# Robot vacuum and mop with a self-service station

**Who it is for**
- Households with hard floors and rugs who want to touch the machine about once a week, not after every run.
- The robot vacuums and mops. Its station charges it, takes its dust, refills its water, and washes and dries its mops.

**Volume and cost**
- 60,000 sets a year.
- Works cost below 190 euro a set.
- We mould and assemble appliance housings. Our presses take parts up to 350 mm deep along the draw, and the line has no place for adjusting or measuring.

**What it must do**
- Suction: 4 kPa in the robot, 25 kPa when the station empties it.
- Run for 3 hours on one charge.
- Keep wet mops off carpet with pile up to 6 mm.
- Cross door sills up to 20 mm high.
- Station capacity: at least 3 litres of clean water, 3 litres of dirty water and 2 litres of dust.

**Size and mass**
- The robot passes under furniture 110 mm above the floor, and between chair legs 400 mm apart.
- The station, with everything in front of it and its lid shut, stays within 460 mm wide, 550 mm deep and 530 mm high.
- The whole set weighs no more than 18 kg dry, so that one person can carry it.

**Mains, safety and surroundings**
- 230 V and no more than 1,000 W, double insulated, with an IEC 60320 C18 inlet.
- IEC 60335-1 and IEC 60335-2-2.
- Used indoors, among hair, grit and dirty water. Spilt water must not reach live parts.

**Design reasoning**

## Loads hidden in the brief

I estimate the robot at 4.2 kg and the station at 11.8 kg.

- Emptying pulls the cover down on the bag chamber: 25 kPa × 98 × 218 mm = 530 N.
- A 16° ramp lip asks for about 41 N × sin 16° = 11 N of push.
- A mop pressed down with 4 N, at a mean radius of 44 mm and friction of 1, needs 0.18 N m.
- Three hours from a 14.4 V, 5.2 Ah battery leaves 75 / 3 = 25 W for everything.

## Fitting tanks, bag and robot on one footprint

| Choice | Taken | Rejected, and why |
|---|---|---|
| Station | Bag above blower above bay, a tank on each side of the bag | Tanks and bag behind the bay: as shaped here they need 222 + 222 + 93 = 537 mm side by side, over 460; tanks narrow enough to fit would be tall, and tip more easily while they are filled |
| Outer shell | Front and rear halves | One upright sleeve: a 443 mm draw, over 350 |
| Parking | Tail in | Nose in: hoses would have to reach the mops through the lift-off ramp |
| Mopping | Two spinning pads | A dragged cloth cannot scrub itself in the tray; the station would need a moving washer |
| Wheels, mops, side brushes | One moulded gear train, six times | Six bought gear motors: the cost aim favours gears from our own presses |

## Backing up the ramp

The ramp slopes 5° and holds the robot's centre 29.5 mm up, which leaves room for the wash tray and a pan. Its studded tracks start 1 mm high. A 12 mm tail roller, 4.5 mm off the floor, carries the lifted mops over the lip. Ridges before the tyres keep the robot on its charging contacts.

Each wheel hangs on a 54 mm arm and drops 54 × sin 33° = 29 mm. Its spring gives 14 N × 26.5 / 54 = 6.9 N at the tyre on the upper stop, and about half of that at full drop.

## Six drives from one set of gears

The train gives (44/12)² × 56/12 = 62.7:1; the roller's own gives 8.1:1. I assume 80 to 85 % efficiency.

| Axis | Needs | Gets |
|---|---|---|
| Wheel | 11 N / 2 × 35 mm = 0.19 N m | 6 mN m × 62.7 × 0.8 = 0.30 N m, 80 rpm |
| Mop | 0.18 N m | 0.25 N m, 180 rpm |
| Side brush | 0.08 N m allowed | 0.10 N m, 150 rpm |
| Roller | 0.08 N m allowed | 12 mN m × 8.1 × 0.85 = 0.083 N m, 1,200 rpm |
| Mop lift | 7 N × 4 mm = 0.03 N m | 0.15 N m, with its current limited |

Wheels and mops run in two 10 × 15 × 4 ball bearings each, side brushes in plain bores. At the 0.6 N m limit the output teeth carry 0.6 / 0.0168 = 36 N, which goes through 2 mm steel pins into the screwed case. Tooth life is to be tested. So is the roller's torque, whose 3 % in hand rests on the assumed efficiency; if it falls short, a stronger motor is needed. Lidar and fan come with their own motors.

## Lifting a wet pad without a setting

The mop's hexagon shaft slides in its gear. An eccentric cam raises it by 8 mm, and the pad's face goes from 1 mm below the tyres' plane to 7 mm above. The cam's lug meets a post at both ends of its half turn and the motor current shows it, so the line has no sensor to set.

## Dust up, water down

The roller frame floats 8°, about 5 mm at the roller, and a rubber bellows joins it to the dust box. The station draws the dirt out through the robot's tail and lets it into the bag at the top, so that none falls back. The lid is a ribbed, welded box, so that it stays flat over its 380 mm.

The tanks stand above the mains parts. That saves floor area, but it asks for a drained tub and a gasket under the bag chamber. Water spilt with the lid open could also run past the bag to the blower, so the bag chamber has a cover of its own. Its skirt hangs 460 − 455 = 5 mm below the chamber's rim and sheds the water into the tub. The suction draws the cover down on its foam seal, and 13 ribs, 15 mm apart, take the 530 N: 25 kPa × 15 × 102² / 8 = 490 N mm each, or about 18 N/mm², where PC-ABS yields at some 50. A pan lies under the wash tray and, if full, spills forward under the ramp.

## Materials and processes at 60,000 a year

| Pieces | Material | Process, and what it asks |
|---|---|---|
| Station shells, ramp, robot covers, bumper, tanks | ABS | Injection moulded; drafted walls, slides for shell ledges |
| Base, bay liner, deck, blower housing | ABS V0 | Injection moulded; flame-retardant beside the mains |
| Chassis | PC-ABS V0 | Injection moulded; slanting contact holes drilled |
| Lid, lid tray, bag cover, band, gear cases of the six like drives | PC-ABS | Injection moulded; band painted |
| Windows, dust box | PC | Injection moulded |
| Gears | Acetal against PA6 | Injection moulded; unlike plastics mesh |
| Small rollers, bearing block; cam, caster fork | Acetal; PA6 | Injection moulded |
| Tyres; roller sleeve | TPE | Injection moulded; extruded and cut |
| Bellows, blower mounts | EPDM | Compression moulded |
| Flaps, gaskets, mop pads | EPDM, foam, felt | Die-cut, so flat |
| Hexagon shafts | Stainless 430 | Sawn and drilled; the disc's magnet holds it |
| Pinions, contacts | Brass | Turned and hobbed; headed and plated |
| Leaf springs; coil springs | Stainless 301; spring steel | Stamped; coiled |
| Straight pipes | PVC | Cut from tube |

Ribs stiffen 3.5 mm station walls; thicker ones would eat into the mass limit.

## Bought parts, leads and hoses

Motors, bearings, fan, lidar, sensors, battery, blower, pumps, heater, valves, bag and power supply are bought. Robot leads have slack at the wheel arms and loops for plugging in under the raised shell. Water reaches the robot's mops in 3 mm hose; the station's hoses are 5 to 7 mm. The charging lead has a three-way plug, so it cannot go into a two-way socket.

## Building it, and getting back in

1. Build the gear modules. Screw those of mops and side brushes to the chassis from below, and trap the wheel arms under their housings.
2. Add duct, fan, boards and roller module; close with the upper shell; add bumper, battery and bottom cover.
3. On the station's base mount pumps, dryer and liner, then boards, blower and deck.
4. Close both shells; add band, bag chamber, bag, bag cover, tanks and lid, then wash tray and ramp.

The owner reaches the tanks under the lid, and bag and filter under the bag cover, which lifts off by its long sides. Ramp and tray come out forward. Mops and side brushes pull off magnets, and the roller comes out behind a snap-on guard. The battery needs eight screws.

## Check against the brief

- Station size: met, 410 × 492 × 477 mm within 460 × 550 × 530. The open lid swings about 16 mm behind the body, so the station stands off the wall.
- Robot: met, 352 mm long, 361 mm measured slantwise over a mop, which stands out 9 mm at the rear, and 96.2 mm high, for gaps of 400 and 110 mm; the bristles reach further and bend.
- Mass: met on the estimate, 16 kg of 18.
- Water: met, about 208 cm² × 170 mm = 3.5 litres a tank; the clean tank's valve leaves about 0.4 litres of that behind, so 3.1 can be used, and 3 are asked. Dust: met, 2.5 litres for 2.
- Carpet: to be tested at 6 mm pile. The pad is lifted to 7 mm, but in a drafted socket the play between its shaft and gear would let one edge hang about 1 mm lower. That would leave 7 − 1 = 6 mm, no gap over the pile, so the mop gear's socket is moulded straight. Its 0.15 mm of play over 20 mm still lets the shaft slide, and lets the edge hang 0.15 × 64 / 20 = 0.5 mm lower. The gap is then at most 7 − 0.5 − 6 = 0.5 mm, so it must be tested with wet pads.
- 20 mm sill: missed. The bumper's edge is at 12.3 mm, the belly at 10 mm, and the caster is 20 mm across. It takes rug edges and low sills. The body must ride 12 mm higher, which puts the belly 2 mm over the sill and leaves 110 − 96.2 − 12 = 1.8 mm under furniture, on a caster over 40 mm across, whose axle lies above the sill's edge. Room for it, the height of the station's ports, and how roller, mops, side brushes and tail roller clear the sill have to be worked out.
- 3 hours: missed at full suction, where the fan alone takes 35 W and only 25 W are available. The brief sets no suction for the 3 hours, and the trade states run time at a quiet setting. The fan's driver can slow it, but such a setting is not in the model yet, and alone it is not enough. At the loads tabled above, roller, mops and side brushes give off 10.1 + 6.8 + 2.5 = 19.4 W and draw 19.4 / 0.85 = 23 W; with 2 W for the lidar that fills the 25 W before motor losses and the fan. The battery must grow, or roller and mops turn slower. The mean loads, and how well the robot then cleans, are to be tested.
- Suction: fan and blower are rated 4 and 25 kPa; at the inlets, to be tested.
- Power: to be tested. 900 W for the blower + 60 W for the supply = 960 W. The 60 W heater would make it 1,020 W, so the control's program locks the heater out while the blower runs.
- C18 inlet: met. Spills: missed while the bag cover is off, otherwise to be tested. The bag cover keeps them from the blower, but it is off while the bag is changed, so the instructions have the plug pulled first, and the cover put back before a tank is filled. Instructions alone don't keep water out: the blower's intake still needs a guard that stays when the cover is off. Standards and double insulation: to be tested.
- Draw depth: met, 300 mm of 350, at the deck.
- Line without adjusting: met for the gear trains, whose centres are moulded in, and for the mop lifts, which run to fixed stops.
- Cost: not costed, so the 190 euro has to be worked out before release. Shared gears, die-cut seals and side brushes without encoders serve it.
- Once a week: not shown. A run a day leaves 3.1 / 7 = 0.44 litres for each mopping and wash; the real use has to be measured.
- Hair and grit: to be tested, above all in the side brushes' plain bores.
- Other weak spots: backing up needs tyre friction of about 0.55, still to be tested, and a 2 mm strip stays between the pads.

Open points, not yet in the model that follows; they hold up its release:

- Ride height, because the brief is not met without it.
- The fan's quiet setting, and battery or drive speeds, for the 3 hours.
- The guard at the blower's intake.
- The costing, for the 190 euro.

design.py (build123d, millimetres) builds the pieces and their assembly, and ends with product, the parts list, where each made piece names the folder of its shop programs. Its other words: bodies: what moves as one, the first standing still; joins: how the copies of a body hold; joints: a tree, each at 0 in the pose drawn; stops: copies that meet at the end of a range; couples: gears, screws, belts and cables; followers: pushed along until they touch; springs: their two ends; cables: drawn only; order: each copy with the way it comes from, and how far; show: about six seconds of the product at work; bends: pressed aside as the other moves; limbs: a latch, tab or flap that bends as part of its piece; yearly: how many are made in a year; spec: the ratings, loads, sizes and flows of such a product; drives: what moves each axis. Part 1 of 5:

FILE: design.py
"""Robot vacuum and mop with its washing and emptying station."""

import math
from functools import cache

from build123d import *


DRAFT, CORE_DRAFT = 0.7, 0.55
PLAY = 0.25  # running fit between mouldings
PRESS = 0.05  # steel in plastic; what is pressed in is also knurled, screwed or shut in
BOND = 0.08  # room for cement
BIG_SCREW, BIG_PILOT, BIG_CLEAR, BIG_BOSS = 2.9, 2.3, 3.2, 6.4
SMALL_SCREW, SMALL_PILOT, SMALL_CLEAR, SMALL_BOSS = 2.2, 1.7, 2.4, 5.2

# Station, in the floor's frame. A plan is front, back, half width, front and rear corner radius.
BODY_PLAN = (-60, 290, 205, 50, 75)
LID_PLAN = (-18, 270, 190, 42, 56)
FRONT_BOW, SIDE_BOW, REAR_BOW = 950, 850, 1100
SEAM_Y, SEAM_DRAFT, SEAM_GAP = 110, 1.2, 0.6
SHELL_WALL, SHELL_BOTTOM, SHELL_TOP = 3.5, 3, 446
LEDGE, LEDGE_WIDTH = 2.2, 17
BAY_HALF, BAY_TOP, BAY_CORNER, BAY_LIP = 184, 156, 42, 20
ROLL_TOP, ROLL_SIDE = 20, 13
BAND_TOP, BAND_WALL, LID_TOP, LID_PLATE = 463, 3.2, 476.5, 3.4
KEY_PITCH, KEY_Y, KEY_D = 44, -41, 18
HINGE_PITCH, HINGE_Y, HINGE_Z, HINGE_R, LID_OPEN = 34, 272, 468, 4.5, 95
RAMP_FRONT, RAMP_BACK, RAMP_HALF, RAMP_BOW, RAMP_CORNER, RAMP_WALL = -200, 33, 183.5, 850, 55, 3.5
RAMP_LIP, RAMP_NOSE, KERB_X, KERB_HIGH = 3, 13, 172, 9.5
TRACK_X, TRACK_WIDTH, TREAD_Y, TREAD_PITCH, TREADS = 116, 38, -28, 8, 20
TRACK_LIP, TRACK_NOSE, STUDS, STUD_PITCH, STUD_HIGH = 1, 16, 9, 4.2, 0.6
BASE_Z, BASE_TOP, TONGUE_FRONT, TONGUE_TOP = 7.2, 10.7, -46, 22
LINER_WALL, LINER_BACK = 3.5, 187
LINER_TOP = BAY_TOP + LINER_WALL
DECK_Z, DECK_FLOOR, DECK_FLANGE, DECK_TOP, DECK_WALL = 254.5, 258, 437.5, BAND_TOP - BAND_WALL, 3.5
TUB_HALF, TUB_FRONT, TUB_BACK, TUB_CORNER = 176.5, 10.5, 251.5, 37.5
MIDDLE_Y = (TUB_FRONT + TUB_BACK) / 2
TANK_X, TANK_HALF, TANK_HALF_LONG, TANK_CORNER, TANK_HIGH, TANK_WALL = 113.5, 55, 111, 29, 192, 3.5
SPIGOT_Y, FLOAT_Y = 84, -70  # from the tank's middle
CHAMBER_HALF, CHAMBER_Z, CHAMBER_FLOOR, CHAMBER_TOP, CHAMBER_WALL = 53, DECK_FLOOR + 1, DECK_FLOOR + 4.5, 460, 4
BLOWER_AT, BLOWER_D, BLOWER_HIGH, MOUNT_SEAT = (0, 105), 108, 88, 4
RISER_Y, RISER_D, RISER_TOP = 212, 31, 264
BAG_Z, BAG_TOP, BAG_FRONT, BAG_BACK, SPOUT_Z, SPOUT_END = 277, 455, 37, 193.5, 428, 184
TRAY_HALF, TRAY_BACK, TRAY_Z, TRAY_WALL, TRAY_FALL, DRAIN_Y = 136.5, 173, 22.2, 3, 1, 155
SPLASH_FRONT, SPLASH_SIDE, TRAY_TOP, CHANNEL_HALF, CHANNEL_END = 5, 8.5, 58, 130, 186.1  # the splash walls stand so high over the ramp's plane
WINDOW_AT, TRAY_WINDOW = (55, 37), (40, 8)
DEFLECTOR_Y, DEFLECTOR_WIDE, DEFLECTOR_WALL, DEFLECTOR_ANGLE, DEFLECTOR_UNDER = 138, 10, 2.4, 30, 2  # its crest lies so far under the ramp's plane
PAN_WALL, PAN_SIDE, SPILL_Z = 2.2, 28, 18
GUIDE_AT, GUIDE_Z, GUIDE_D = (153, 101), 66, 20
DRYER_X, DRYER_FRONT, DRYER_BACK, DRYER_HALF, DRYER_TOP, DRYER_FAN_Y, HEATER_Y, DRYER_MOUTH = -100, 191, 268, 33, 70, 241, 204, 49
HEATER_Z, HEATER_LEAD, HEATER_LEAD_Y = BASE_TOP + 10, BASE_TOP + 16, HEATER_Y - 2

# Robot, in its own frame: z = 0 is the plane that its wheels stand on, the nose points to -y.
DOCK_Z, DOCK_TILT, UNDOCK = 29.5, 5, 420
RADIUS, RIM_TOP, SKIN = 175, 75.5, 2.6
COVER_R, COVER_Z, COVER_TOP = 161, 73.5, 76
SHELL_Z, SPLIT_Z, SPLIT_Y = 71.5, 49, 10.5
FLOOR_Z, FLOOR_TOP, BELLY_Z, BELLY_TOP = 17, 19, 10, 12
RIM_BEVEL = 4.5
BUMPER_Z, BUMP, BUMPER_RIM = 14.3, 4, 165.3
SWAY, SWAY_BACK, BUMPER_YAW, PEG_D = 1.8, 3.3, 0.5, 5  # the bumper also gives sideways and yaws
STRIP_ANGLE, STRIP_TOP, STRIP_PROUD = 73.5, 20, 1.6
PANE, SIDE_ANGLE, SIDE_Z, SIDE_WIDE, SIDE_HIGH = 1.4, 77, 43, 16, 32
WINDOW = [(96, 23, 14), (108, 48, 22), (118, 55.5, 25), (132, 60.5, 2.4), (132, 66.2, 2.4), (60, 64.5, 200)]
APERTURE = [(81, 55, 6), (49, 55, 9), (35, 27, 2), (71, 28, 6)]
TURRET_R, TURRET_COLLAR, TURRET_CAP, TURRET_TOP, RING_R, POST_R, POST_D = 38, 79.5, 88, 96, 54, 35, 4.4
TRIM_IN, TRIM_OUT, RING_Z = 26.5, 29.5, 74.8
TURRET_PLAY, TURRET_GIVE, TURRET_LUG, LIDAR_EAR, TURRET_SWITCH_ANGLE = 0.4, 1.2, 1.5, 44, 70
BUTTON_Y, BUTTON_WIDE, BUTTON_LONG, BUTTON_PITCH = -118, 20, 42, 22

# Spur train shared by wheels, mops and side brushes
MODULE, SHIFT, BACKLASH = 0.6, 0.25, 0.06
PINION_TEETH, STEP_TEETH, OUTPUT_TEETH = 12, 44, 56
SECOND_X = MODULE * (OUTPUT_TEETH + PINION_TEETH) / 2
FIRST_X = SECOND_X + MODULE * (STEP_TEETH + PINION_TEETH) / 2
MOTOR_X = FIRST_X + MODULE * (STEP_TEETH + PINION_TEETH) / 2
PINION_Z, PINION_WIDE, FIRST_Z, SECOND_Z, OUTPUT_Z = 2.4, 4.4, 3, 7.2, 11.3
STEP_WIDE, STEP_LONG, OUTPUT_WIDE = 3.5, 9, 5
CASE_FLOOR, CASE_WALL, CASE_RIM, CASE_OUT, CASE_BIG, CASE_SMALL = 2, 1.6, 17.5, 19.5, 20, 15
CASE_EARS = [(22, 18.6), (22, -18.6), (MOTOR_X + 11, 0)]
HEX, GEAR_PIN, MOTOR_D, MOTOR_LONG, MOTOR_HOLES = 6, 2, 24.4, 30.8, 17
BEARING_IN, BEARING_OUT, BEARING_WIDE = 10, 15, 4  # 6700

ARM_X, AXLE_Z, TYRE_D, TYRE_WIDE, TYRE_X, RIM_D, ARM_DROP = 127, 35, 70, 20, 115.5, 59, 33
SLEEVE_D, SLEEVE_LONG, STUB_D, LEVER, HOOK_Y = 27.8, 25.5, 8, 26.5, 26
SPRING_Y = 5.35 - MOTOR_X
SPRING_SLOT_END = HOOK_Y - 7  # the spring sinks into the housing's roof as the wheel drops
HOUSING = (101.3, 153.2, -73, 38.5)
HOUSING_WALL, HOUSING_TOP, ARCH_R, ARCH_TOP = 2.4, 57, TYRE_D / 2 + 1.5, SHELL_Z - 0.1
DRIVE_Z = FLOOR_TOP + CASE_OUT
BRUSH_AT, BRUSH_YAW, BRUSH_REACH, BRUSH_Z, TUFT_DIP = (104, -104), 20, 70, 6.3, 4
MOP_AT, MOP_D, MOP_LIFT, MOP_SHAFT_Z, MOP_SHAFT = (65, 101), 128, 8, 3.2, 53
DISC_Z, PAD_THICK, HUB_MAGNET = 4, 5, (6, 2)  # the pad reaches 1 below the wheels, so that its spring presses it on the floor
CAM_X, CAM_Z, CAM_D, CAM_WIDE, LIFT_X = 6, 12.5, 15, 6, 15
CAM_LUG, CAM_LUG_D, CAM_HUB, LIFT_LONG, LIFT_SHAFT, LIFT_FLAT = 8.4, 6, 5.4, 24.5, 9, 8  # the N20 gear motor has a 3 x 9 D-shaft
COLLAR_HUB, COLLAR_PIP, SEAT_Z, SEAT_BRIM = 4.25, 5.2, 2.4, 1.2
COLLAR_Z = DRIVE_Z + CAM_Z + CAM_D / 2 - MOP_LIFT / 2
CLAMP_X, CLAMP_Y, CLAMP_THICK = LIFT_X + 14, 9.4, 2
DRIVE_SHAFT, SHAFT_THREAD, SHAFT_TAPPED, SHAFT_DRILLED, CROSS_PIN_Z = 31.5, 3, 6, 8.5, -2.8
CASTER_Y, CASTER_D, CASTER_TRAIL, CASTER_WELL, CASTER_ROOF, CASTER_STEM, CASTER_TOP = -128, 20, 7, 20.5, 24, 7, 36
TAIL_ROLLER, TAIL_ROLLER_D, TAIL_ROLLER_WIDE = (160, 10.5), 12, 14  # it runs 4.5 over the floor, and carries the lifted mops clear up the ramp
ROLLER_Y, ROLLER_Z, ROLLER_D, ROLLER_TUBE, ROLLER_FROM, ROLLER_TO = -10, 18.2, 37.4, 20, -72, 78
FRAME_HALF, FRAME_R, FRAME_WALL, FRAME_PIVOT, FRAME_FLOAT = 84, 21.8, 2, (25, 29), 8
GUARD_LOW, GUARD_LIP, GUARD_NOSE, GUARD_SLOPE, GUARD_WALL, SQUEEGEE_Z = 2, 6, 4.6, 28, 1.8, 0.3
OUTLET_HALF, OUTLET_LOW, OUTLET_HIGH, OUTLET_END = 27, 21, 37.5, 30
APRON_HALF, APRON_THICK, APRON_Z = 23, 1.4, 15  # it hangs from the bellows' lower lip, behind a rib of the bottom cover
ROLLER_TEETH, IDLER_SMALL, IDLER_BIG, ROLLER_SLANT, ROLLER_SHAFT = 36, 20, 54, 50, 2.3  # the shaft of a 385-size motor
IDLER_X = MODULE * (ROLLER_TEETH + IDLER_SMALL) / 2
ROLLER_MOTOR_X = IDLER_X + MODULE * (IDLER_BIG + PINION_TEETH) / 2
ROLLER_RIM, ROLLER_EARS = 12.6, [(2, 16.8), (ROLLER_MOTOR_X + 11.5, 0)]
BATTERY_Y, BATTERY, BATTERY_LEAD = -75, (135, 38, 38), (0, -64)
BOX_HALF, BOX_FRONT, BOX_BACK, BOX_TOP, BOX_WALL, BOX_DIVIDER = 112, 39.5, 78.5, 71, 1.8, 42
BOX_MIDDLE, BOX_HOOK_X, BOX_BEAD, VALVE_GAP, VALVE_SEAT = (BOX_FRONT + BOX_BACK) / 2, -79, 8, 1.5, 4.6
DUCT_HALF, DUCT_FRONT, DUCT_BACK, DUCT_Z, DUCT_TOP, SNOUT_END, SNOUT_D = 43, 79.7, 164, FLOOR_TOP + 1, 41, 170, 17.5
PORT_X, PORT_Z, REFILL_X, PIPE_D, WATER_OUT = 28, 30, 47.5, 7, (59, 26)
OVERFLOW, OVERFLOW_TOP, BOX_GATE = (MOP_AT[0], 58), 66, (0, 52)
OVERFLOW_SEAT, OVERFLOW_HOLE = (OVERFLOW[0] + 0.3, OVERFLOW[1]), 9  # off centre, so that it holds the box against the dosing pump
BOX_STOP_X, BOX_STOP_WIDE, BOX_STOP_PLAY, BOX_GUIDE_TOP = 55, 20, 0.03, FLOOR_TOP + 8  # stops in front hold the box against its rear seals
BOX_SWING = 2  # room for the box to tilt off its seals when it is lifted by its finger holds
FAN_AT, FAN_D, FAN_Z, FAN_DECK = (-10, 112), 60, 42, 60
EXHAUST = (-43, -15)
CONTACT_ANGLE, CONTACT_Z, CONTACT_HOLE = 22, 36, 3.97
BOARD_Z, BOARD_THICK, MAIN_BOARD = 58, 1.6, (-75, 75, -108, -46)
BUTTON_BOARD_Z, DOCK_BOARD_Z, LIDAR_Z = 65.2, 48, 54
LASER_Y, LASER_Z, LEAF_Y, LEAF_Z, LEAF_ANGLE = -146.5, 32, -157, 22.7, 11
FLAG_X, CARPET_AT, SPEAKER_AT, WALL_SENSOR_AT = 67, (-84, -79), (-131, 63), (-158.6, -34)


def both(*points):
    """The points and their mirror images in x."""
    return [(side * p[0], *p[1:]) for p in points for side in (1, -1)]


def polar(r, degrees, at=(0, 0)):
    return (at[0] + r * math.cos(math.radians(degrees)), at[1] + r * math.sin(math.radians(degrees)))


def tan(degrees):
    return math.tan(math.radians(degrees))


SHELL_SCREWS = both((31, -133), (80, -62), (75, 133))
MAGNETS = SHELL_SCREWS[:2] + SHELL_SCREWS[4:]
SHELL_SEAT = 67.5
BELLY_SCREWS = both((22, -104), (98, -77.5), (158.5, -15), (150, 72))
HOUSING_SCREWS = [(110, -77), (135, 42.5), (157.2, 5)]
BUMPER_PEGS = both((78, -135), (152, -58))
CLIFFS = both((47, -147, 0), (127, -81.5, 0), (155, 48, 90))
BOARD_SCREWS = both((62, -61), (62, -89))
BUTTON_SCREWS = both((16, BUTTON_Y))
DOCK_BOARD, DOCK_SCREWS = (14, 42, 134, 163), [(18, 138), (38, 138)]
DRIPS = both((95, 135))
FAN_SCREWS = [(-35.5, 86), (8, 145.5)]
LIDAR_SCREWS = [polar(LIDAR_EAR, a) for a in (35, 145, 270)]
TURRET_POSTS = [polar(POST_R, a) for a in (0, 90, 180, 270)]
LASER_SCREWS = both((28, LASER_Y))
LEAF_SCREWS = (7, 14)
PUMP_SCREWS = [(120, 75.5), (139, 75.5)]
FRAME_STOP, FRAME_LUGS, GUARD_HOOKS = (-70, -14), 25, 55
FOOT_SCREWS = both((193, 50), (193, 95), (193, 130), (90, 276))
TOP_SCREWS = both((188, 25), (194, 95), (194, 125), (90, 275))
LINER_SCREWS = both((168, 195))
DECK_LEGS, LEG_BORE = both((135, 42), (135, 158)), 13
BAND_SCREWS = both((100, 3), (34, 257), (100, 257), (182.2, 110))
BAND_SEAT = BAND_TOP - 2.6
CHAMBER_SCREWS = [(0, 32), (-25, 228)]
FEET = both((165, 45), (160, 205))
RAMP_PEGS = both((85, 16))
TOUCH_SCREWS, TOUCH_Z, TOUCH_SPRING = both((22, -28)), 444, 5.5  # the band squeezes the 7 mm touch springs to this
KEY_SEAT, KEY_SEAT_D = TOUCH_Z + BOARD_THICK + TOUCH_SPRING, 7
STATION_BOARD, STATION_BOARD_Z = (-164, -70, 54, 146), LINER_TOP + 6
STATION_SCREWS = [(x, y) for x in (-140, STATION_BOARD[1] - 4.5) for y in (STATION_BOARD[2] + 4.5, STATION_BOARD[3] - 4.5)]
BEACON_X, BEACON_Z, BEACON_Y = PORT_X, 105, LINER_BACK + 7.2  # in line with the robot's receivers
BEACON_SCREWS = [(BEACON_X + side * 19, BEACON_Z) for side in (1, -1)]
SUPPLY_AT, SUPPLY_EARS = (96, 98), 57
UNIT_Z = BASE_TOP + 8
WASTE_PUMP_AT, CLEAN_PUMP_AT, VALVE_AT, CELL_AT, UNIT_EARS = (140, 228), (88, 236), (22, 256), (-32, 228), 21
UNIT_SCREWS = [(x + side * UNIT_EARS, y) for x, y in (WASTE_PUMP_AT, CLEAN_PUMP_AT, VALVE_AT, CELL_AT) for side in (1, -1)]
SUPPLY_SCREWS = [(SUPPLY_AT[0], SUPPLY_AT[1] + side * SUPPLY_EARS) for side in (1, -1)]
HOOD_SCREWS = [(DRYER_X + side * (DRYER_HALF + 4.5), 254) for side in (1, -1)]
DRYER_FAN_SCREWS = [(DRYER_X + side * 20, DRYER_FAN_Y + side * 20) for side in (1, -1)]
WASH_NOZZLES = both((50, WINDOW_AT[1]))
NOZZLE_FOLDS, NOZZLE_FOLD, NOZZLE_SQUEEZE = 4, 3, 1.6  # the refill nozzle's bellows follows the robot as it settles on the chocks
INLET_Z, LID_SWITCH, LID_SWITCH_Z = 135, (-140, 1), DECK_TOP - 7
REED_OFFSET, LID_MAGNET_SIZE = 8, (8, 3)  # a magnet stands over one blade of its reed, which is blind at its middle

REAR_PLUGS = {"right mop": -65.5, "speaker": -53.5, "fan": -42, "lidar": -27, "dock board": -14, "battery": 24, "roller": 42, "pump": 53, "left mop": 65.5}
FRONT_PLUGS = {"right brush": -40.5, "laser": -29, "buttons": 31, "left brush": 41.5}
WHEEL_PLUG_Y, SENSOR_PLUG_Y, BUTTON_PLUG_Y, TOUCH_PLUG_Y = -77, -95.5, BUTTON_Y + 9.5, -26
DOCK_PLUGS = {"main board": (PORT_X, 145), "contacts": (PORT_X, 137.8)}
MAINS_PLUGS = {"inlet": (-155, 136), "power supply": (-126, 136), "blower": (-108, 136), "heater": (-90, 136)}
STATION_PLUGS = {"20 V": (-75, 102.5), "contacts": (-75, 92.25), "beacon": (-75, 79), "touch": (-92, 58.5), "lid": (-109, 58.5), "clean level": (-117.5, 58.5), "dirty level": (-126, 58.5), "sump level": (-150, 58.5),
                 "waste pump": (-159, 100), "clean pump": (-159, 90.4), "valve": (-159, 80.8), "cell": (-159, 71.2), "dryer fan": (-159, 61.6)}
XH_PITCH = 2.5  # JST XH; the charging contacts take the outer ways of a three-way socket


# ---------------------------------------------------------------- sketches and features


def outline(points):
    """A closed sketch through (x, y) corners; a third number rounds that corner."""
    if sum(a[0] * b[1] - a[1] * b[0] for a, b in zip(points, points[1:] + points[:1])) < 0:
        points = points[::-1]
    ends = []
    for k, p in enumerate(points):
        here, r = Vector(*p[:2]), p[2] if len(p) > 2 else 0
        a, b = ((Vector(*q[:2]) - here).normalized() for q in (points[k - 1], points[(k + 1) % len(points)]))
        half = math.radians(a.get_angle(b)) / 2
        reach = r / math.tan(half) if r else 0
        ends.append((here + a * reach, here + (a + b).normalized() * (r / math.sin(half) - r) if r else None, here + b * reach))
    edges = []
    for (start, middle, end), following in zip(ends, ends[1:] + ends[:1]):
        if middle is not None:
            edges.append(Edge.make_three_point_arc(start, middle, end))
        if (following[0] - end).length > 1e-6:
            edges.append(Edge.make_line(end, following[0]))
    return upright(Face(Wire(edges)))


def upright(sketch):
    return sketch if sketch.normal_at().Z > 0 else -sketch


def rect(x0, x1, y0, y1, r=0):
    return outline([(x0, y0, r), (x1, y0, r), (x1, y1, r), (x0, y1, r)])


def plate(at, wide, long, r=0):
    return rect(at[0] - wide / 2, at[0] + wide / 2, at[1] - long / 2, at[1] + long / 2, r)


def slot(at, wide, long):
    return plate(at, wide, long, min(wide, long) / 2)


def disc(d, at=(0, 0)):
    return Face(Wire.make_circle(d / 2, Plane((at[0], at[1], 0))))


def hexagon(across):
    return outline([polar(across / math.sqrt(3), 60 * k) for k in range(6)])


def belt(circles, grow=0):
    """The outline that wraps (x, y, r) circles, given anticlockwise."""
    circles = [(x, y, r + grow) for x, y, r in circles]
    ways = [math.degrees(math.atan2(b[1] - a[1], b[0] - a[0]) - math.acos((a[2] - b[2]) / math.dist(a[:2], b[:2]))) for a, b in zip(circles, circles[1:] + circles[:1])]
    edges = []
    for k, c in enumerate(circles):
        start, turn, following = ways[k - 1], (ways[k] - ways[k - 1]) % 360, circles[(k + 1) % len(circles)]
        edges.append(Edge.make_three_point_arc(*(polar(c[2], start + turn * f, c) for f in (0, 0.5, 1))))
        edges.append(Edge.make_line(polar(c[2], ways[k], c), polar(following[2], ways[k], following)))
    return upright(Face(Wire(edges)))


def teeth(count, shift, phase=0.0):
    """An involute gear of 20 degrees; phase 0 puts a tooth on +x, 0.5 a gap."""
    pitch = MODULE * count / 2
    base, tip, root = pitch * math.cos(math.radians(20)), pitch + MODULE * (0.95 + shift), pitch - MODULE * (1.25 - shift)
    involute = lambda r: math.sqrt(max(r * r / base**2 - 1, 0)) - math.acos(min(base / r, 1))
    thick = MODULE * (math.pi / 2 + 2 * shift * tan(20)) - BACKLASH
    flank = [(r, math.degrees(thick / (2 * pitch) + involute(pitch) - involute(r))) for r in (root, (max(root, base) + tip) / 2, tip)]
    edges = []
    for k in range(count):
        a = (k + phase) * 360 / count
        up, down = [polar(r, a - h) for r, h in flank], [polar(r, a + h) for r, h in flank[::-1]]
        edges += [Edge.make_three_point_arc(*up), Edge.make_line(up[2], down[0]), Edge.make_three_point_arc(*down), Edge.make_line(down[2], polar(root, a + 360 / count - flank[0][1]))]
    return upright(Face(Wire(edges)))


def placed(sketch, level, axis="z"):
    """A sketch of (x, y), (x, z) or (y, z), stood at that level of the third axis."""
    return {"z": Plane.XY.offset(level), "y": Plane.XZ.offset(-level), "x": Plane.YZ.offset(level)}[axis] * sketch


def pad(sketches, start, end, draft=DRAFT, axis="z", mode=Mode.ADD):
    """Extrudes sketches from start to end; they narrow by the draft on the way."""
    sketches = sketches if isinstance(sketches, list) else [sketches]
    forward = (end > start) != (axis == "y")
    faces = [placed(s if forward else -s, start, axis) for s in sketches]
    return extrude(faces, abs(end - start), taper=draft, mode=mode)


def pocket(sketches, start, end, draft=DRAFT, axis="z"):
    pad(sketches, start, end, draft, axis, Mode.SUBTRACT)


def keep(sketches, start, end, draft=DRAFT, axis="z"):
    pad(sketches, start, end, draft, axis, Mode.INTERSECT)


def prism(sketches, start, end, draft=0.0, axis="z"):
    """The same extrusion as a body of its own."""
    with BuildPart() as body:
        pad(sketches, start, end, draft, axis)
    return body.part


def bosses(points, d, start, end, draft=DRAFT, axis="z", mode=Mode.ADD):
    way = {"z": Vector(0, 0, 1), "y": Vector(0, 1, 0), "x": Vector(1, 0, 0)}[axis] * math.copysign(1, end - start)
    origin = lambda p: {"z": (p[0], p[1], start), "y": (p[0], start, p[1]), "x": (start, p[0], p[1])}[axis]
    planes, long = [Plane(origin(p), z_dir=way) for p in points], abs(end - start)
    add([Solid.make_cone(d / 2, d / 2 - long * tan(draft), long, p) if draft else Solid.make_cylinder(d / 2, long, p) for p in planes], mode=mode)


def holes(points, d, start, end, draft=0.0, axis="z"):
    bosses(points, d, start, end, draft, axis, Mode.SUBTRACT)


def pilots(points, d, mouth, end, axis="z"):
    """Cored holes with half a degree of draft, d across at half their depth."""
    holes(points, d + abs(end - mouth) * tan(CORE_DRAFT), mouth, end, CORE_DRAFT, axis)


def cheek(profile, x0, x1, root, tip):
    """A (y, z) profile between two faces that lean in from the level of its root."""
    add(prism(profile, x0, x1, 0, "x") & prism(rect(*sorted((x0, x1)), -400, 400), root, tip, CORE_DRAFT))


def turn(profile, at=(0, 0), mode=Mode.ADD, arc=360, start=0):
    """Revolves an (r, z) profile about the upright axis through at."""
    section = Pos(at[0], at[1], 0) * Rot(0, 0, start) * (Plane.XZ * outline(profile))
    return revolve(section, Axis((at[0], at[1], 0), (0, 0, 1)), arc, mode=mode)


def turned(profile, at=(0, 0)):
    with BuildPart() as body:
        turn(profile, at)
    return body.part


def lead_in(d, level, way, at=(0, 0), size=0.4):
    """Chamfers the mouth of a bore; way is the direction in which the bore runs."""
    turn([(0, level), (d / 2 + size, level), (d / 2 - 0.2, level + way * (size + 0.2)), (0, level + way * (size + 0.2))], at, Mode.SUBTRACT)


CENTRE = [(0, 0)]
ROBOT = Pos(0, 0, DOCK_Z) * Rot(DOCK_TILT, 0, 0)
SIDES = (1, -1)  # left, right
ARM_FRAMES = [Location(Plane((s * ARM_X, 0, AXLE_Z), (0, -1, 0), (s, 0, 0))) for s in SIDES]
MOP_FRAMES = [Location(Plane((s * MOP_AT[0], MOP_AT[1], DRIVE_Z), (s, 0, 0), (0, 0, -1))) for s in SIDES]
BRUSH_FRAMES = [Location(Plane((s * BRUSH_AT[0], BRUSH_AT[1], DRIVE_Z), (*polar(1, 270 - s * (90 - BRUSH_YAW)), 0), (0, 0, -1))) for s in SIDES]
ROLLER_FRAME = Location(Plane((FRAME_HALF, ROLLER_Y, ROLLER_Z), (0, *polar(1, ROLLER_SLANT)), (1, 0, 0)))
DRIVE_SCREWS = [tuple((frame * Pos(*ear)).position)[:2] for frame in MOP_FRAMES + BRUSH_FRAMES for ear in CASE_EARS]


def world(x, y, z, frame=Location()):
    """A point of the robot, or of one of its drives, in the floor's frame."""
    return [round(v, 3) for v in (ROBOT * frame * Pos(x, y, z)).position]


def heading(x, y, z, frame=Location()):
    return [round(v, 5) for v in (ROBOT * frame * Pos(x, y, z)).position - (ROBOT * frame).position]


# ---------------------------------------------------------------- station: shells, band, lid and ramp


def plan_arcs(size, inset):
    """Centre, radius, start and end angle of the arcs of the +x half, from the middle of the front and of the back to the seam."""
    front, back, half, *corners = size
    lead = SIDE_BOW * math.sin(math.radians(SEAM_DRAFT))
    side_x = half - SIDE_BOW * math.cos(math.radians(SEAM_DRAFT))
    halves = []
    for way, end, bow, r in ((1, front, FRONT_BOW, corners[0]), (-1, back, REAR_BOW, corners[1])):
        a, b = (0, end + way * bow), (side_x, SEAM_Y + way * lead)
        apart = math.dist(a, b)
        spread = math.acos(((bow - r) ** 2 + apart**2 - (SIDE_BOW - r) ** 2) / (2 * (bow - r) * apart))
        first = math.degrees(math.atan2(b[1] - a[1], b[0] - a[0]) + way * spread)
        c = polar(bow - r, first, a)
        second = math.degrees(math.atan2(c[1] - b[1], c[0] - b[0]))
        last = -way * math.degrees(math.asin(lead / (SIDE_BOW - inset)))
        first = (first + 180) % 360 - 180
        halves.append([(a, bow - inset, 180 - first if first > 0 else -180 - first, first), (c, r - inset, first, second), (b, SIDE_BOW - inset, second, last)])
    return halves


def plan(size=BODY_PLAN, inset=0.0):
    edges = []
    for half in plan_arcs(size, inset):
        for k, (c, r, a0, a1) in enumerate(half):
            points = [polar(r, a, c) for a in (a0, (a0 + a1) / 2, a1)]
            edges += [Edge.make_three_point_arc(*((side * x, y) for x, y in points)) for side in (SIDES if k else (1,))]
    return upright(Face(Wire(edges)))


def front_y(x, inset):
    for c, r, _, end in plan_arcs(BODY_PLAN, inset)[0]:
        if abs(x) <= polar(r, end, c)[0]:
            return c[1] - math.sqrt(r * r - (abs(x) - c[0]) ** 2)


def plan_body(size, *levels):
    """A ruled body through (inset, z) levels of a plan."""
    return Solid.make_loft([placed(plan(size, inset), z).outer_wire() for inset, z in levels], ruled=True)


def arch(grow):
    return outline([(-BAY_HALF - grow, -20), (BAY_HALF + grow, -20), (BAY_HALF + grow, BAY_TOP + grow, BAY_CORNER + grow), (-BAY_HALF - grow, BAY_TOP + grow, BAY_CORNER + grow)])


@cache
def bay_mouth(wall):
    """The bay's tunnel and the rolled edge round its mouth, wall further into the shell."""
    deep = 100
    tunnel = prism(arch(wall + deep * tan(DRAFT)), BAY_LIP - deep, BAY_LIP, DRAFT, "y")
    flat, high, bend = BAY_HALF - BAY_CORNER, BAY_TOP - BAY_CORNER, math.pi / 2 * BAY_CORNER
    sections, count = [], 32
    for k in range(-count, count + 1):
        s = abs(k) / count * (flat + bend + high + 8)
        angle = min(max(s - flat, 0) / BAY_CORNER, math.pi / 2)
        nx, nz = math.copysign(math.sin(angle), k), math.cos(angle)
        x, z = math.copysign(min(s, flat), k) + BAY_CORNER * nx, high + BAY_CORNER * nz - max(s - flat - bend, 0)
        at = lambda out, y: Vector(x + out * nx, y, z + out * nz)
        reach = ROLL_TOP * nz**2 + (ROLL_SIDE - wall * 0.95) * nx**2
        skin = lambda out: front_y(x + out * nx, wall - 0.25)
        tip = at(reach, skin(reach))
        root_y = front_y(x + (ROLL_TOP * nz**2 + ROLL_SIDE * nx**2) * nx, -0.25) + 18 * nz**2
        root = at(wall - 0.25 + (BAY_LIP - root_y) * tan(DRAFT), root_y)
        handle = 10.5 - wall * (0.55 + 0.75 * nx**2)
        roll = Edge.make_bezier(root, root - Vector(0, handle, 0), tip + (at(reach - 0.1, skin(reach - 0.1)) - tip).normalized() * handle, tip)
        corners = [tip, at(reach + 4, tip.Y - 4), at(reach + 4, -75), at(-5, -75), at(-5, root_y), root]
        sections.append(Wire([roll, *(Edge.make_line(a, b) for a, b in zip(corners, corners[1:]))]))
    return tunnel, Solid.make_loft(sections)


def ledge(y):
    return LEDGE + abs(y - SEAM_Y) * tan(CORE_DRAFT)


def shell_room(way):
    """The inside of a shell between its two ledges, which thicken away from the seam."""
    near, far = SEAM_Y - 10 * way, SEAM_Y + 190 * way
    thin = 2 * LEDGE - ledge(near)
    with BuildPart() as room:
        pad(plan(inset=SHELL_WALL), 0, SHELL_TOP, 0)
        keep(outline([(near, SHELL_BOTTOM + thin), (far, SHELL_BOTTOM + ledge(far)), (far, SHELL_TOP - ledge(far)), (near, SHELL_TOP - thin)]), -210, 210, 0, "x")
    return room.part


def shell_ribs(wall, way, levels):
    """Level ribs behind the broad face of a shell.."""
    return prism([plate((0, z), 300, 1.8) for z in levels], wall, wall + 26 * way, CORE_DRAFT, "y") & prism(plan(inset=SHELL_WALL - 0.5), 0, SHELL_TOP)


def make_front_shell():
    with BuildPart() as room:
        add(shell_room(-1))
        for body in bay_mouth(SHELL_WALL):
            add(body, mode=Mode.SUBTRACT)
    with BuildPart() as shell:
        pad(plan(), SHELL_BOTTOM, SHELL_TOP, 0)
        pocket(rect(-210, 210, SEAM_Y - SEAM_GAP / 2, 300), 0, 450, 0)
        for body in bay_mouth(0):
            add(body, mode=Mode.SUBTRACT)
        add(room.part, mode=Mode.SUBTRACT)
        add(shell_ribs(BODY_PLAN[0], 1, range(210, 420, 50)))
        pocket(arch(SHELL_WALL - 1), SEAM_Y, BAY_LIP - 1, DRAFT, "y")
        pocket([plan(inset=LEDGE_WIDTH), rect(TOUCH_BOARD[0] - 2, TOUCH_BOARD[1] + 2, TOUCH_BOARD[2] - 0.5, 0, 2)], SHELL_TOP - 6, SHELL_TOP, 0)
        add(prism(plan(inset=SHELL_WALL / 2), 0, 450) & prism(rect(-210, 210, SEAM_Y - 3, SEAM_Y), 0, 450), mode=Mode.SUBTRACT)  # rebate
        holes([p for p in FOOT_SCREWS if p[1] < SEAM_Y], BIG_CLEAR, 0, 8)
        holes([p for p in TOP_SCREWS if p[1] < SEAM_Y], BIG_CLEAR, SHELL_TOP - 6, SHELL_TOP)
    return shell.part


REAR_VENTS = [(x, z) for x in (-30, 30) for z in range(172, 244, 8)] + [(DRYER_X, z) for z in range(84, 116, 8)]


def make_rear_shell():
    with BuildPart() as tongue:
        pad(plan(inset=SHELL_WALL / 2 + 0.15), SHELL_BOTTOM + 4, SHELL_TOP - 4, 0)
        keep(rect(-210, 210, SEAM_Y - 2.6, SEAM_Y + 1), 0, 450, 0)
    with BuildPart() as shell:
        pad(plan(), SHELL_BOTTOM, SHELL_TOP, 0)
        pocket(rect(-210, 210, -70, SEAM_Y + SEAM_GAP / 2), 0, 450, 0)
        add(tongue.part)
        add(shell_room(1), mode=Mode.SUBTRACT)
        pocket(plan(inset=LEDGE_WIDTH), 0, SHELL_TOP, 0)
        add(shell_ribs(BODY_PLAN[1], -1, range(270, 430, 50)))
        pocket([slot(p, 52, 4) for p in REAR_VENTS], 292, 275, 2, "y")
        pocket(plate((0, INLET_Z), 27.5, 20, 3), 292, 280, 1, "y")  # IEC 60320 C18 inlet
        holes([p for p in FOOT_SCREWS if p[1] > SEAM_Y], BIG_CLEAR, 0, 8)
        holes([p for p in TOP_SCREWS if p[1] > SEAM_Y], BIG_CLEAR, SHELL_TOP - 6, SHELL_TOP)
    return shell.part


def band_body(wall):
    """The band's slope; with a wall, the room under it."""
    foot = placed(plan(inset=wall * 1.1), SHELL_TOP - wall / 3).outer_wire()
    shoulder = placed(plan(inset=wall * 1.1 + 0.05), SHELL_TOP + 1.8 - wall * 0.55).outer_wire()
    top = placed(plan(LID_PLAN, wall * 0.5), BAND_TOP - wall).outer_wire()
    return Solid.make_loft([foot, shoulder, top], ruled=True)


def tub(grow=0.0):
    return rect(-TUB_HALF - grow, TUB_HALF + grow, TUB_FRONT - grow, TUB_BACK + grow, TUB_CORNER + grow)


KEYS = [(k * KEY_PITCH, KEY_Y + abs(k)) for k in (-1, 0, 1)]
HINGES, HINGE_PIN = [s * (k + 0.5) * HINGE_PITCH for s in SIDES for k in range(3)], 4
EAR, KNUCKLE, FIN = 3.5, 12, 3.4  # half widths, and the thickness of a knuckle's fins
HINGE_FROM, HINGE_TO, HINGE_BORE = HINGE_PITCH / 2 - KNUCKLE, max(HINGES) + KNUCKLE, HINGE_PIN - 0.04
LID_UNDER, LID_SLOPE, TRAY_FLOOR = BAND_TOP + 0.8, 5, 3.5


def make_band():
    with BuildPart() as keys:
        bosses(KEYS, KEY_D, SHELL_TOP, BAND_TOP, 0)
        holes(KEYS, KEY_D - 2.4, SHELL_TOP, BAND_TOP)
        add(Pos(0, 0, -0.5) * band_body(0), mode=Mode.SUBTRACT)
    ear = outline([(HINGE_Y - HINGE_R, BAND_TOP), (HINGE_Y + HINGE_R, BAND_TOP), (HINGE_Y + 4.1, HINGE_Z + 4.1, 3.6), (HINGE_Y - 4.1, HINGE_Z + 4.1, 3.6)])
    with BuildPart() as ribs:  # under the ears; they stand on the rear shell and take a push on the open lid
        add(band_body(1))
        pad(plate((0, HINGE_Y), 2 * HINGE_TO + 9, 17), SHELL_TOP, BAND_TOP, 0)
        keep([rect(x - 1.3, x + 1.3, TUB_BACK + 2, BODY_PLAN[1]) for x in HINGES], BAND_TOP - 1, SHELL_TOP)
    with BuildPart() as band:
        add(band_body(0))
        pad(plate((0, HINGE_Y), 2 * HINGE_TO + 12, 20, 2), SHELL_TOP + 3, BAND_TOP)  # hinge pad
        for x in HINGES:
            cheek(ear, x - EAR, x + EAR, BAND_TOP, LID_TOP)
        add(band_body(BAND_WALL), mode=Mode.SUBTRACT)
        pocket(plate((0, HINGE_Y), 2 * HINGE_TO + 7, 15, 1), SHELL_TOP, BAND_TOP - BAND_WALL)
        add(ribs.part)
        add(keys.part, mode=Mode.SUBTRACT)
        bosses(KEYS, KEY_SEAT_D, KEY_SEAT + 1.7, KEY_SEAT, 0)  # level seats for the touch springs
        holes(KEYS, KEY_SEAT_D - 1, SHELL_TOP, KEY_SEAT)
        pocket(tub(-DECK_WALL), BAND_TOP - 5, BAND_TOP, 0)
        holes([(HINGE_Y, HINGE_Z)], HINGE_BORE, -HINGE_TO, HINGE_TO, axis="x")
        bosses(both((140, 4)), 6, BAND_TOP, LID_UNDER)  # rests for the lid
        bosses(BAND_SCREWS, 10, BAND_TOP - 1, BAND_SEAT - 2)
        holes(BAND_SCREWS, 6.4, BAND_TOP, BAND_SEAT)
        holes(BAND_SCREWS, BIG_CLEAR, BAND_TOP - 5, BAND_TOP)
    return band.part


def make_lid():
    with BuildPart() as lid:
        add(plan_body(LID_PLAN, (0, LID_TOP - LID_PLATE), (0.04, LID_TOP - 0.8), (1, LID_TOP)))
        pad([plate((x, y), 14, 1.6) for x in (-90, 90) for y in (50 + 1.75, 210 - 1.75)], LID_TOP - LID_PLATE, LID_TOP - LID_PLATE - 2)  # locating ribs
    return lid.part


def chamber_rim(grow=0.0):
    return plate((0, MIDDLE_Y), 2 * (CHAMBER_HALF + grow), 2 * (TANK_HALF_LONG + 2 + grow), 16 + grow)


LID_GATE, LID_MAGNET = (20, 100), (LID_SWITCH[0] + REED_OFFSET, LID_SWITCH[1] + 4)


def make_lid_tray():
    top, floor = LID_TOP - LID_PLATE, LID_UNDER + TRAY_FLOOR
    drop = HINGE_Z - BAND_TOP
    tail = (drop + (top - HINGE_Z) * math.cos(math.radians(LID_OPEN))) / math.sin(math.radians(LID_OPEN))  # lands on the band when the lid is open
    knuckle = outline([(HINGE_Y - 14, LID_UNDER), (HINGE_Y + 4, LID_UNDER, 3.6), (HINGE_Y + tail, top), (HINGE_Y - 14, top)])
    fins = [x + side * near for x in HINGES for side in SIDES for near in (EAR + PLAY + FIN / 2, KNUCKLE - FIN / 2)]
    with BuildPart() as tray:
        add(plan_body(LID_PLAN, (LID_SLOPE, LID_UNDER), (0.4, top)))
        pocket([plate((x, HINGE_Y), 2 * EAR + 1.2, 2 * HINGE_R + 0.8) for x in HINGES], LID_UNDER, HINGE_Z + 4.6)
        for x in fins:  # knuckles
            cheek(knuckle, x - FIN / 2, x + FIN / 2, top, BAND_TOP)
        add(plan_body(LID_PLAN, (LID_SLOPE + 1.8, floor), (3.4, top)), mode=Mode.SUBTRACT)
        pad([rect(x - 0.9, x + 0.9, 0, 252 if abs(x) > HINGE_TO else 210) for x in (-120, -60, 0, 60, 120)] + [rect(-175, 175, y - 0.9, y + 0.9) for y in (50, 130, 210)], floor, top)  # ribs
        pad([rect(x - 1.1, x + 1.1, 210, HINGE_Y - 4) for x in fins], floor, top)  # back the knuckles
        bosses([LID_MAGNET], LID_MAGNET_SIZE[0] + 3, floor, floor + 2.5)
        holes([LID_MAGNET], LID_MAGNET_SIZE[0] + BOND, floor, floor + 2.5)
        holes([LID_GATE], 10, LID_UNDER, LID_UNDER + 0.6, DRAFT)  # keeps the gate's mark clear of the bag cover
        holes([(HINGE_Y, HINGE_Z)], HINGE_PIN + PLAY, -HINGE_TO - 1, HINGE_TO + 1, axis="x")
    return tray.part


def ramp_z(y):
    return DOCK_Z + y * tan(DOCK_TILT)


def ramp_plan(inset=0.0):
    half, bow, r = RAMP_HALF - inset, RAMP_BOW - inset, RAMP_CORNER - inset
    centre = (0, RAMP_FRONT + RAMP_BOW)
    angle = -math.degrees(math.acos((half - r) / (bow - r)))
    c = polar(bow - r, angle, centre)
    corner = [polar(r, angle * f, c) for f in (1, 0.5, 0)]
    edges = [Edge.make_three_point_arc(*(polar(bow, a, centre) for a in (-180 - angle, -90, angle))), Edge.make_line((-half, RAMP_BACK - inset), (half, RAMP_BACK - inset))]
    for s in SIDES:
        edges += [Edge.make_three_point_arc(*((s * x, y) for x, y in corner)), Edge.make_line((s * half, c[1]), (s * half, RAMP_BACK - inset))]
    return upright(Face(Wire(edges)))


def ramp_nose(lip, angle):
    with BuildPart() as cone:
        turn([(500, -9), (RAMP_BOW + 4, -9), (RAMP_BOW + 4, lip - 4 * tan(angle)), (500, lip + (RAMP_BOW - 500) * tan(angle))], (0, RAMP_FRONT + RAMP_BOW), arc=60, start=240)
    return cone.part


@cache
def under_ramp(drop):
    """All that lies drop below the ramp's surface: its slope, side kerbs and bowed nose, which is bevelled in the two tracks."""
    sections = []
    for y, kerb in ((RAMP_BACK + 5, KERB_HIGH), (RAMP_FRONT - 5, -4)):
        z = ramp_z(y) - drop
        half = [(200, -10), (200, z + kerb), (KERB_X + 6 + drop * 0.5, z + kerb), (KERB_X + drop * 0.5, z)]
        sections.append(placed(outline(half + [(-x, h) for x, h in half[::-1]]), y, "y").outer_wire())
    tracks = prism([plate((s * TRACK_X, RAMP_FRONT + 35), TRACK_WIDTH + drop * 1.4, 58) for s in SIDES], -9, 30)
    with BuildPart() as body:
        add(Solid.make_loft(sections, ruled=True))
        add(ramp_nose(RAMP_LIP - drop, RAMP_NOSE), mode=Mode.INTERSECT)
        add(tracks - ramp_nose(TRACK_LIP - drop, TRACK_NOSE), mode=Mode.SUBTRACT)
    return body.part


RAMP_ARCH = [(-84, -1), (-62, 16, 40), (-8, TONGUE_TOP, 60), (40, TONGUE_TOP), (40, -1)]


def chocks(drop):
    """Ridges before the tyres, which keep the robot on its contacts."""
    ridge = outline([(-4.1, -1 - drop), (-13.4, 2.45 - drop, 4), (-24.6, -1 - drop)])
    return [ROBOT * prism(ridge, x - TRACK_WIDTH / 2 + drop * 0.7, x + TRACK_WIDTH / 2 - drop * 0.7, 0, "x") for x in (TRACK_X, -TRACK_X)]


def make_ramp():
    with BuildPart() as studs:  # give the tyres a grip on the lip
        places = [s * TRACK_X + (k - (STUDS - 1) / 2) * STUD_PITCH for s in SIDES for k in range(STUDS)]
        pad([plate((x, RAMP_FRONT + RAMP_BOW - math.sqrt(RAMP_BOW**2 - x * x) + 3), 2.2, 4) for x in places], 0.5, 5, 0)
        add(ramp_nose(TRACK_LIP + STUD_HIGH, TRACK_NOSE), mode=Mode.INTERSECT)
    with BuildPart() as treads:
        pad([plate((s * TRACK_X, TREAD_Y - k * TREAD_PITCH), TRACK_WIDTH, TREAD_PITCH - 2.4) for s in SIDES for k in range(TREADS)], 0, 40, 0)
        add(under_ramp(0.8), mode=Mode.SUBTRACT)
    with BuildPart() as room:  # ribs and pegs
        pad(ramp_plan(RAMP_WALL), 0, 45)
        pocket([rect(x - 1.3, x + 1.3, -172, 40) for x in (-145, -TRACK_X, -58, -29, 0, 29, 58, TRACK_X, 145)] + [rect(-190, 190, y - 1.3, y + 1.3) for y in (-144, -96)], 36, -1)
        holes(RAMP_PEGS, 8.6, 36, -1, DRAFT)
        add(under_ramp(RAMP_WALL) + chocks(RAMP_WALL), mode=Mode.INTERSECT)
    with BuildPart() as ramp:
        pad(ramp_plan(), 0, 45)
        add(under_ramp(0), mode=Mode.INTERSECT)
        add([*chocks(0), studs.part])
        add(room.part, mode=Mode.SUBTRACT)
        pocket(outline(RAMP_ARCH), -190, 190, 0, "x")
        bosses(RAMP_PEGS, 7, TONGUE_TOP, TONGUE_TOP - 6, CORE_DRAFT)
        holes(RAMP_PEGS, 3.6, TONGUE_TOP - 6, TONGUE_TOP + 6, DRAFT)
        add(treads.part, mode=Mode.SUBTRACT)
    return ramp.part


# ---------------------------------------------------------------- robot: bumper, shells and covers


def skin_r(z, inset=0.0):
    return RADIUS - inset - (z - BUMPER_Z) * tan(DRAFT)


def drum(inset, low=0.0, high=80.0):
    return turned([(0, low), (skin_r(low, inset), low), (skin_r(high, inset), high), (0, high)])


def mirrored(half):
    return half + [(-p[0], *p[1:]) for p in half[::-1]]


def rim_bevel(wall, top):
    """The bevel that runs round the robot's top edge."""
    size = RIM_BEVEL - wall * 0.45
    return [(skin_r(top - size, wall), top - size, 3.4 - wall), (skin_r(top, wall) - size, top, 3.4 - wall)]


@cache
def bumper_body(wall):
    """The bumper's drum, with a bevel that grows from its ends toward the nose."""
    top = RIM_TOP - wall * 0.8
    bevel = [(0, 0), (190, 0), (190, 44 - wall * 1.5), (176 - wall * 0.6, 71.5 - wall * 0.8, 30), (166 - wall * 0.6, 82.5 - wall * 0.8), (0, 82.5 - wall * 0.8)]
    with BuildPart() as body:
        turn([(0, BUMPER_Z - wall), (skin_r(BUMPER_Z - wall, wall), BUMPER_Z - wall), *rim_bevel(wall, top), (0, top)])
        turn(bevel, (0, 4.5), Mode.INTERSECT)
    return body.part


def window_outline(inset=0.0):
    return upright(Face(outline(mirrored(WINDOW)).outer_wire().offset_2d(-inset))) if inset else outline(mirrored(WINDOW))

WINDOW_OPENINGS = [[(26, 27, 3), (26, 60.5, 3), (-26, 60.5, 3), (-26, 27, 3)]] + [[(s * x, z, 3) for x, z in corners] for s in SIDES for corners in ([(30, 27), (82, 27), (82, 60.5), (30, 60.5)], [(86, 27), (94, 27), (106, 60.5), (86, 60.5)])]
SIDE_TURNS = [Rot(0, 0, s * SIDE_ANGLE) for s in SIDES]


def oval(grow):
    """The side window's outline as a bevelled plug through the nose."""
    return prism(slot((0, SIDE_Z), SIDE_WIDE + 2 * grow + 1.2, SIDE_HIGH + 2 * grow + 1.2), -RADIUS - 1.6, -RADIUS + 6, 16, "y")


def make_bumper():
    with BuildPart() as seats:
        pad(window_outline(), -180, -100, 0, "y")
        add([t * oval(0) for t in SIDE_TURNS])
        add(drum(PANE), mode=Mode.SUBTRACT)
    with BuildPart() as bumper:
        add(bumper_body(0))
        add(bumper_body(SKIN), mode=Mode.SUBTRACT)
        holes(CENTRE, 2 * BUMPER_RIM, 70, 80)
        keep(rect(-190, 190, -190, SPLIT_Y - BUMP - 0.3), BUMPER_Z, 80)
        add(seats.part, mode=Mode.SUBTRACT)
        pocket([outline(corners) for corners in WINDOW_OPENINGS], -180, -100, 0, "y")  # the mullions between them back the pane
        add([t * oval(-2.5) for t in SIDE_TURNS], mode=Mode.SUBTRACT)
    return bumper.part


def make_front_window():
    with BuildPart() as frames:
        for s in SIDES:
            frame = outline([(s * x, z, r) for x, z, r in APERTURE])
            pad(frame, -180, -100, 0, "y")
            pocket(upright(Face(frame.outer_wire().offset_2d(-1.6))), -180, -100, 0, "y")
        add(drum(-0.6), mode=Mode.INTERSECT)
    with BuildPart() as window:
        pad(window_outline(0.15), -180, -100, 0, "y")
        add(drum(0), mode=Mode.INTERSECT)
        add(frames.part)
        add(drum(PANE), mode=Mode.SUBTRACT)
    return window.part


def make_side_window():
    with BuildPart() as window:
        pad(slot((0, SIDE_Z), SIDE_WIDE - 0.8, SIDE_HIGH - 0.8), -RADIUS, -RADIUS + 4, DRAFT, "y")
        add(drum(0), mode=Mode.INTERSECT)
        add(drum(PANE), mode=Mode.SUBTRACT)
    return window.part


def peg_slot(at, r):
    """A fan with its point at the back: the springs centre the bumper in it, and a push from any side drives it along a flank."""
    x, y = at
    return belt([(x, y, r), (x - SWAY, y - SWAY_BACK, r), (x, y - BUMP, r), (x + SWAY, y - SWAY_BACK, r)])


def make_lower_strip():
    low, out, bore = BUMPER_Z - 2, RADIUS + STRIP_PROUD, PEG_D / 2 + 0.03
    with BuildPart() as strip:
        turn([(RADIUS - 7, low), (out, low), (out - 0.1, STRIP_TOP, 1), (RADIUS + 0.05, STRIP_TOP), (RADIUS, BUMPER_Z), (RADIUS - 7, BUMPER_Z)], arc=2 * STRIP_ANGLE, start=270 - STRIP_ANGLE)
        for x, y in BUMPER_PEGS:  # slotted tabs
            root = polar(RADIUS - 7, math.degrees(math.atan2(y, x)))
            pad(peg_slot((x, y), 6.5), low, BUMPER_Z, 0)
            pad(belt([(x, y - 2, 6), (*root, 5.5)]), low, BUMPER_Z, 0)
        pad([peg_slot(p, bore + 1.7) for p in BUMPER_PEGS], BUMPER_Z, FLOOR_Z - 0.3, 0)
        pocket([peg_slot(p, bore) for p in BUMPER_PEGS], low, FLOOR_Z, CORE_DRAFT)
        pad([plate((x, y - 9), 7, 9, 1) for x, y in BUMP_SENSORS], low, BUMPER_Z, 0)
        pad([plate((x, y - 7.5), 1.6, 5) for x, y in BUMP_SENSORS], BUMPER_Z, 25)  # flags for the light barriers
    return strip.part


def box_plan(grow=0.0):
    return rect(-BOX_HALF - grow, BOX_HALF + grow, BOX_FRONT - grow, BOX_BACK + grow, 5 + grow)


def button(grow=0.0):
    return slot((0, BUTTON_Y), BUTTON_WIDE + 2 * grow, BUTTON_LONG + 2 * grow)


VENTS = [(-62 + 5.2 * k, 59) for k in range(12)]
DOCK_WINDOW = (PORT_X, 57)
MOP_AXES = both(MOP_AT)


def frame_roof():
    """The height that the roller frame's roof reaches under its stop."""
    y, z = ROLLER_Y - FRAME_PIVOT[0], ROLLER_Z - FRAME_PIVOT[1]
    return FRAME_PIVOT[1] + z * math.cos(math.radians(FRAME_FLOAT)) - y * math.sin(math.radians(FRAME_FLOAT)) + FRAME_R


def shell_vents():
    return prism([slot(p, 3.2, 14) for p in VENTS] + [slot(DOCK_WINDOW, 22, 8)], 180, 156, 0, "y")


SHELL_GATES, SHELL_GATE_D = [(0, -66), (20, 112)], 6


def shell_blank():
    edge = COVER_R + 1.5
    skirt = [(COVER_R - 3, SHELL_Z), (edge + 2, SHELL_Z), (edge + 2.2, COVER_Z), *rim_bevel(2.4, COVER_Z)[::-1], (skin_r(SPLIT_Z, 2.4), SPLIT_Z), (skin_r(SPLIT_Z), SPLIT_Z),
             *rim_bevel(0, RIM_TOP), (edge + 0.2, RIM_TOP), (edge, COVER_Z), (COVER_R - 3, COVER_Z)]
    with BuildPart() as shell:
        turn(skirt)
        keep(rect(-190, 190, SPLIT_Y, 190), SPLIT_Z, 80)
        bosses(CENTRE, 2 * COVER_R - 2, SHELL_Z, COVER_Z)
        holes(CENTRE, 2 * (TURRET_R + TURRET_PLAY), SHELL_Z, COVER_Z)
        pocket([box_plan(0.6), rect(-13, 13, 30, BOX_FRONT), button(0.3)], SHELL_Z, COVER_Z, 0)
        pocket([plate((BOX_HOOK_X, BOX_MIDDLE), 16 + BOX_SWING, BOX_BACK - BOX_FRONT + 8, 1), plate((REFILL_X, BOX_BACK), 8, 5, 1), Pos(BOX_SWING, 0) * box_plan(0.6)], SHELL_Z, COVER_Z, 0)  # for the box's hooks, valves and swing
        pad([plate((s * BOX_STOP_X, BOX_FRONT - BOX_STOP_PLAY - 1), BOX_STOP_WIDE, 2) for s in SIDES], SHELL_Z, COVER_Z, 0)  # keep the box from leaning off its seals
        # screw wells, posts and spring seats
        bosses(SHELL_SCREWS, 12.4, SHELL_Z, SHELL_SEAT - 2)
        holes(SHELL_SCREWS, 9, COVER_Z, SHELL_SEAT, DRAFT)
        holes(SHELL_SCREWS, BIG_CLEAR, 60, 70)
        for points, low in ((LIDAR_SCREWS, LIDAR_Z + 11), (BUTTON_SCREWS, BUTTON_BOARD_Z + BOARD_THICK)):
            bosses(points, SMALL_BOSS, SHELL_Z, low)
            pilots(points, SMALL_PILOT, low, low + 6)
        bosses(MOP_AXES, MOP_SPRING["outer"] + 3.2, SHELL_Z, SHELL_Z - 2)
        holes(MOP_AXES, MOP_SPRING["outer"] + 0.5, SHELL_Z - 2, SHELL_Z, DRAFT)
        pad(plate(FRAME_STOP, 1.9, 12), SHELL_Z, frame_roof())
        add(shell_vents(), mode=Mode.SUBTRACT)
        holes([(REFILL_X, SPLIT_Z)], PIPE_D + 0.2, 160, 180, axis="y")
    return shell.part


def make_upper_shell():
    with BuildPart() as shell:
        add(shell_blank())
        holes(SHELL_GATES, SHELL_GATE_D, SHELL_Z, COVER_Z)  # the sprues are drilled out
    return shell.part


def make_dock_window():
    with BuildPart() as window:
        pad(slot(DOCK_WINDOW, 22 - BOND, 8 - BOND), 180, 160, 0, "y")
        add(drum(0), mode=Mode.INTERSECT)
        add(drum(2.2), mode=Mode.SUBTRACT)
    return window.part


MAGNET_Z = SHELL_SEAT + 2.41


def make_top_cover():
    with BuildPart() as cover:
        turn([(TURRET_R + TURRET_PLAY + 0.1, COVER_Z), (COVER_R, COVER_Z), (COVER_R - 0.04, COVER_TOP, 1.2), (RING_R + 0.3, COVER_TOP), (RING_R + 0.2, RING_Z), (TURRET_R + TURRET_PLAY + 0.1, RING_Z)])
        pocket(button(0.6), COVER_Z, COVER_TOP, 0)
        bosses(MAGNETS, 8.2, COVER_Z, MAGNET_Z)
        holes(MAGNETS, 5 + BOND, MAGNET_Z, MAGNET_Z + 3)
    return cover.part


def make_turret_ring():
    with BuildPart() as ring:
        turn([(TURRET_R + TURRET_PLAY, RING_Z), (RING_R, RING_Z), (RING_R - 0.02, COVER_TOP, 0.3), (TURRET_R + TURRET_PLAY + 0.1, COVER_TOP)])
    return ring.part


COLLAR_FOOT, TURRET_SWITCH = SHELL_Z - TURRET_LUG, polar(TURRET_R - 1, TURRET_SWITCH_ANGLE)
TURRET_SPRING = dict(wire=0.4, outer=7, active_coils=3, free_length=6.8, fitted_length=COLLAR_FOOT - LIDAR_Z - 11, ends="closed")  # 0.5 N each; a push of 5 N on the cap's front trips the switch


def make_turret_collar():
    """Carries the cap. Three springs hold it up under the shell; low furniture tips it onto the lidar's bump switch."""
    with BuildPart() as collar:
        turn([(0, COLLAR_FOOT), (TURRET_R, COLLAR_FOOT), (TURRET_R - 0.2, TURRET_COLLAR, 1.5), (0, TURRET_COLLAR)])
        pad([belt([(x * 0.8, y * 0.8, 5), (x, y, 4.6)]) for x, y in LIDAR_SCREWS], COLLAR_FOOT, SHELL_Z, 0)  # lugs
        holes(CENTRE, 2 * TURRET_R - 4, COLLAR_FOOT, TURRET_COLLAR - 2, DRAFT)
        holes(TURRET_POSTS, 4.5, COLLAR_FOOT, TURRET_COLLAR - 2, DRAFT)
        holes(CENTRE, 63, SHELL_Z, TURRET_COLLAR)
        holes(TURRET_POSTS, SMALL_CLEAR, SHELL_Z, TURRET_COLLAR)
        holes(LIDAR_SCREWS, SMALL_BOSS + PLAY, COLLAR_FOOT, SHELL_Z)
    return collar.part


def make_turret_spring():
    return coil(TURRET_SPRING)
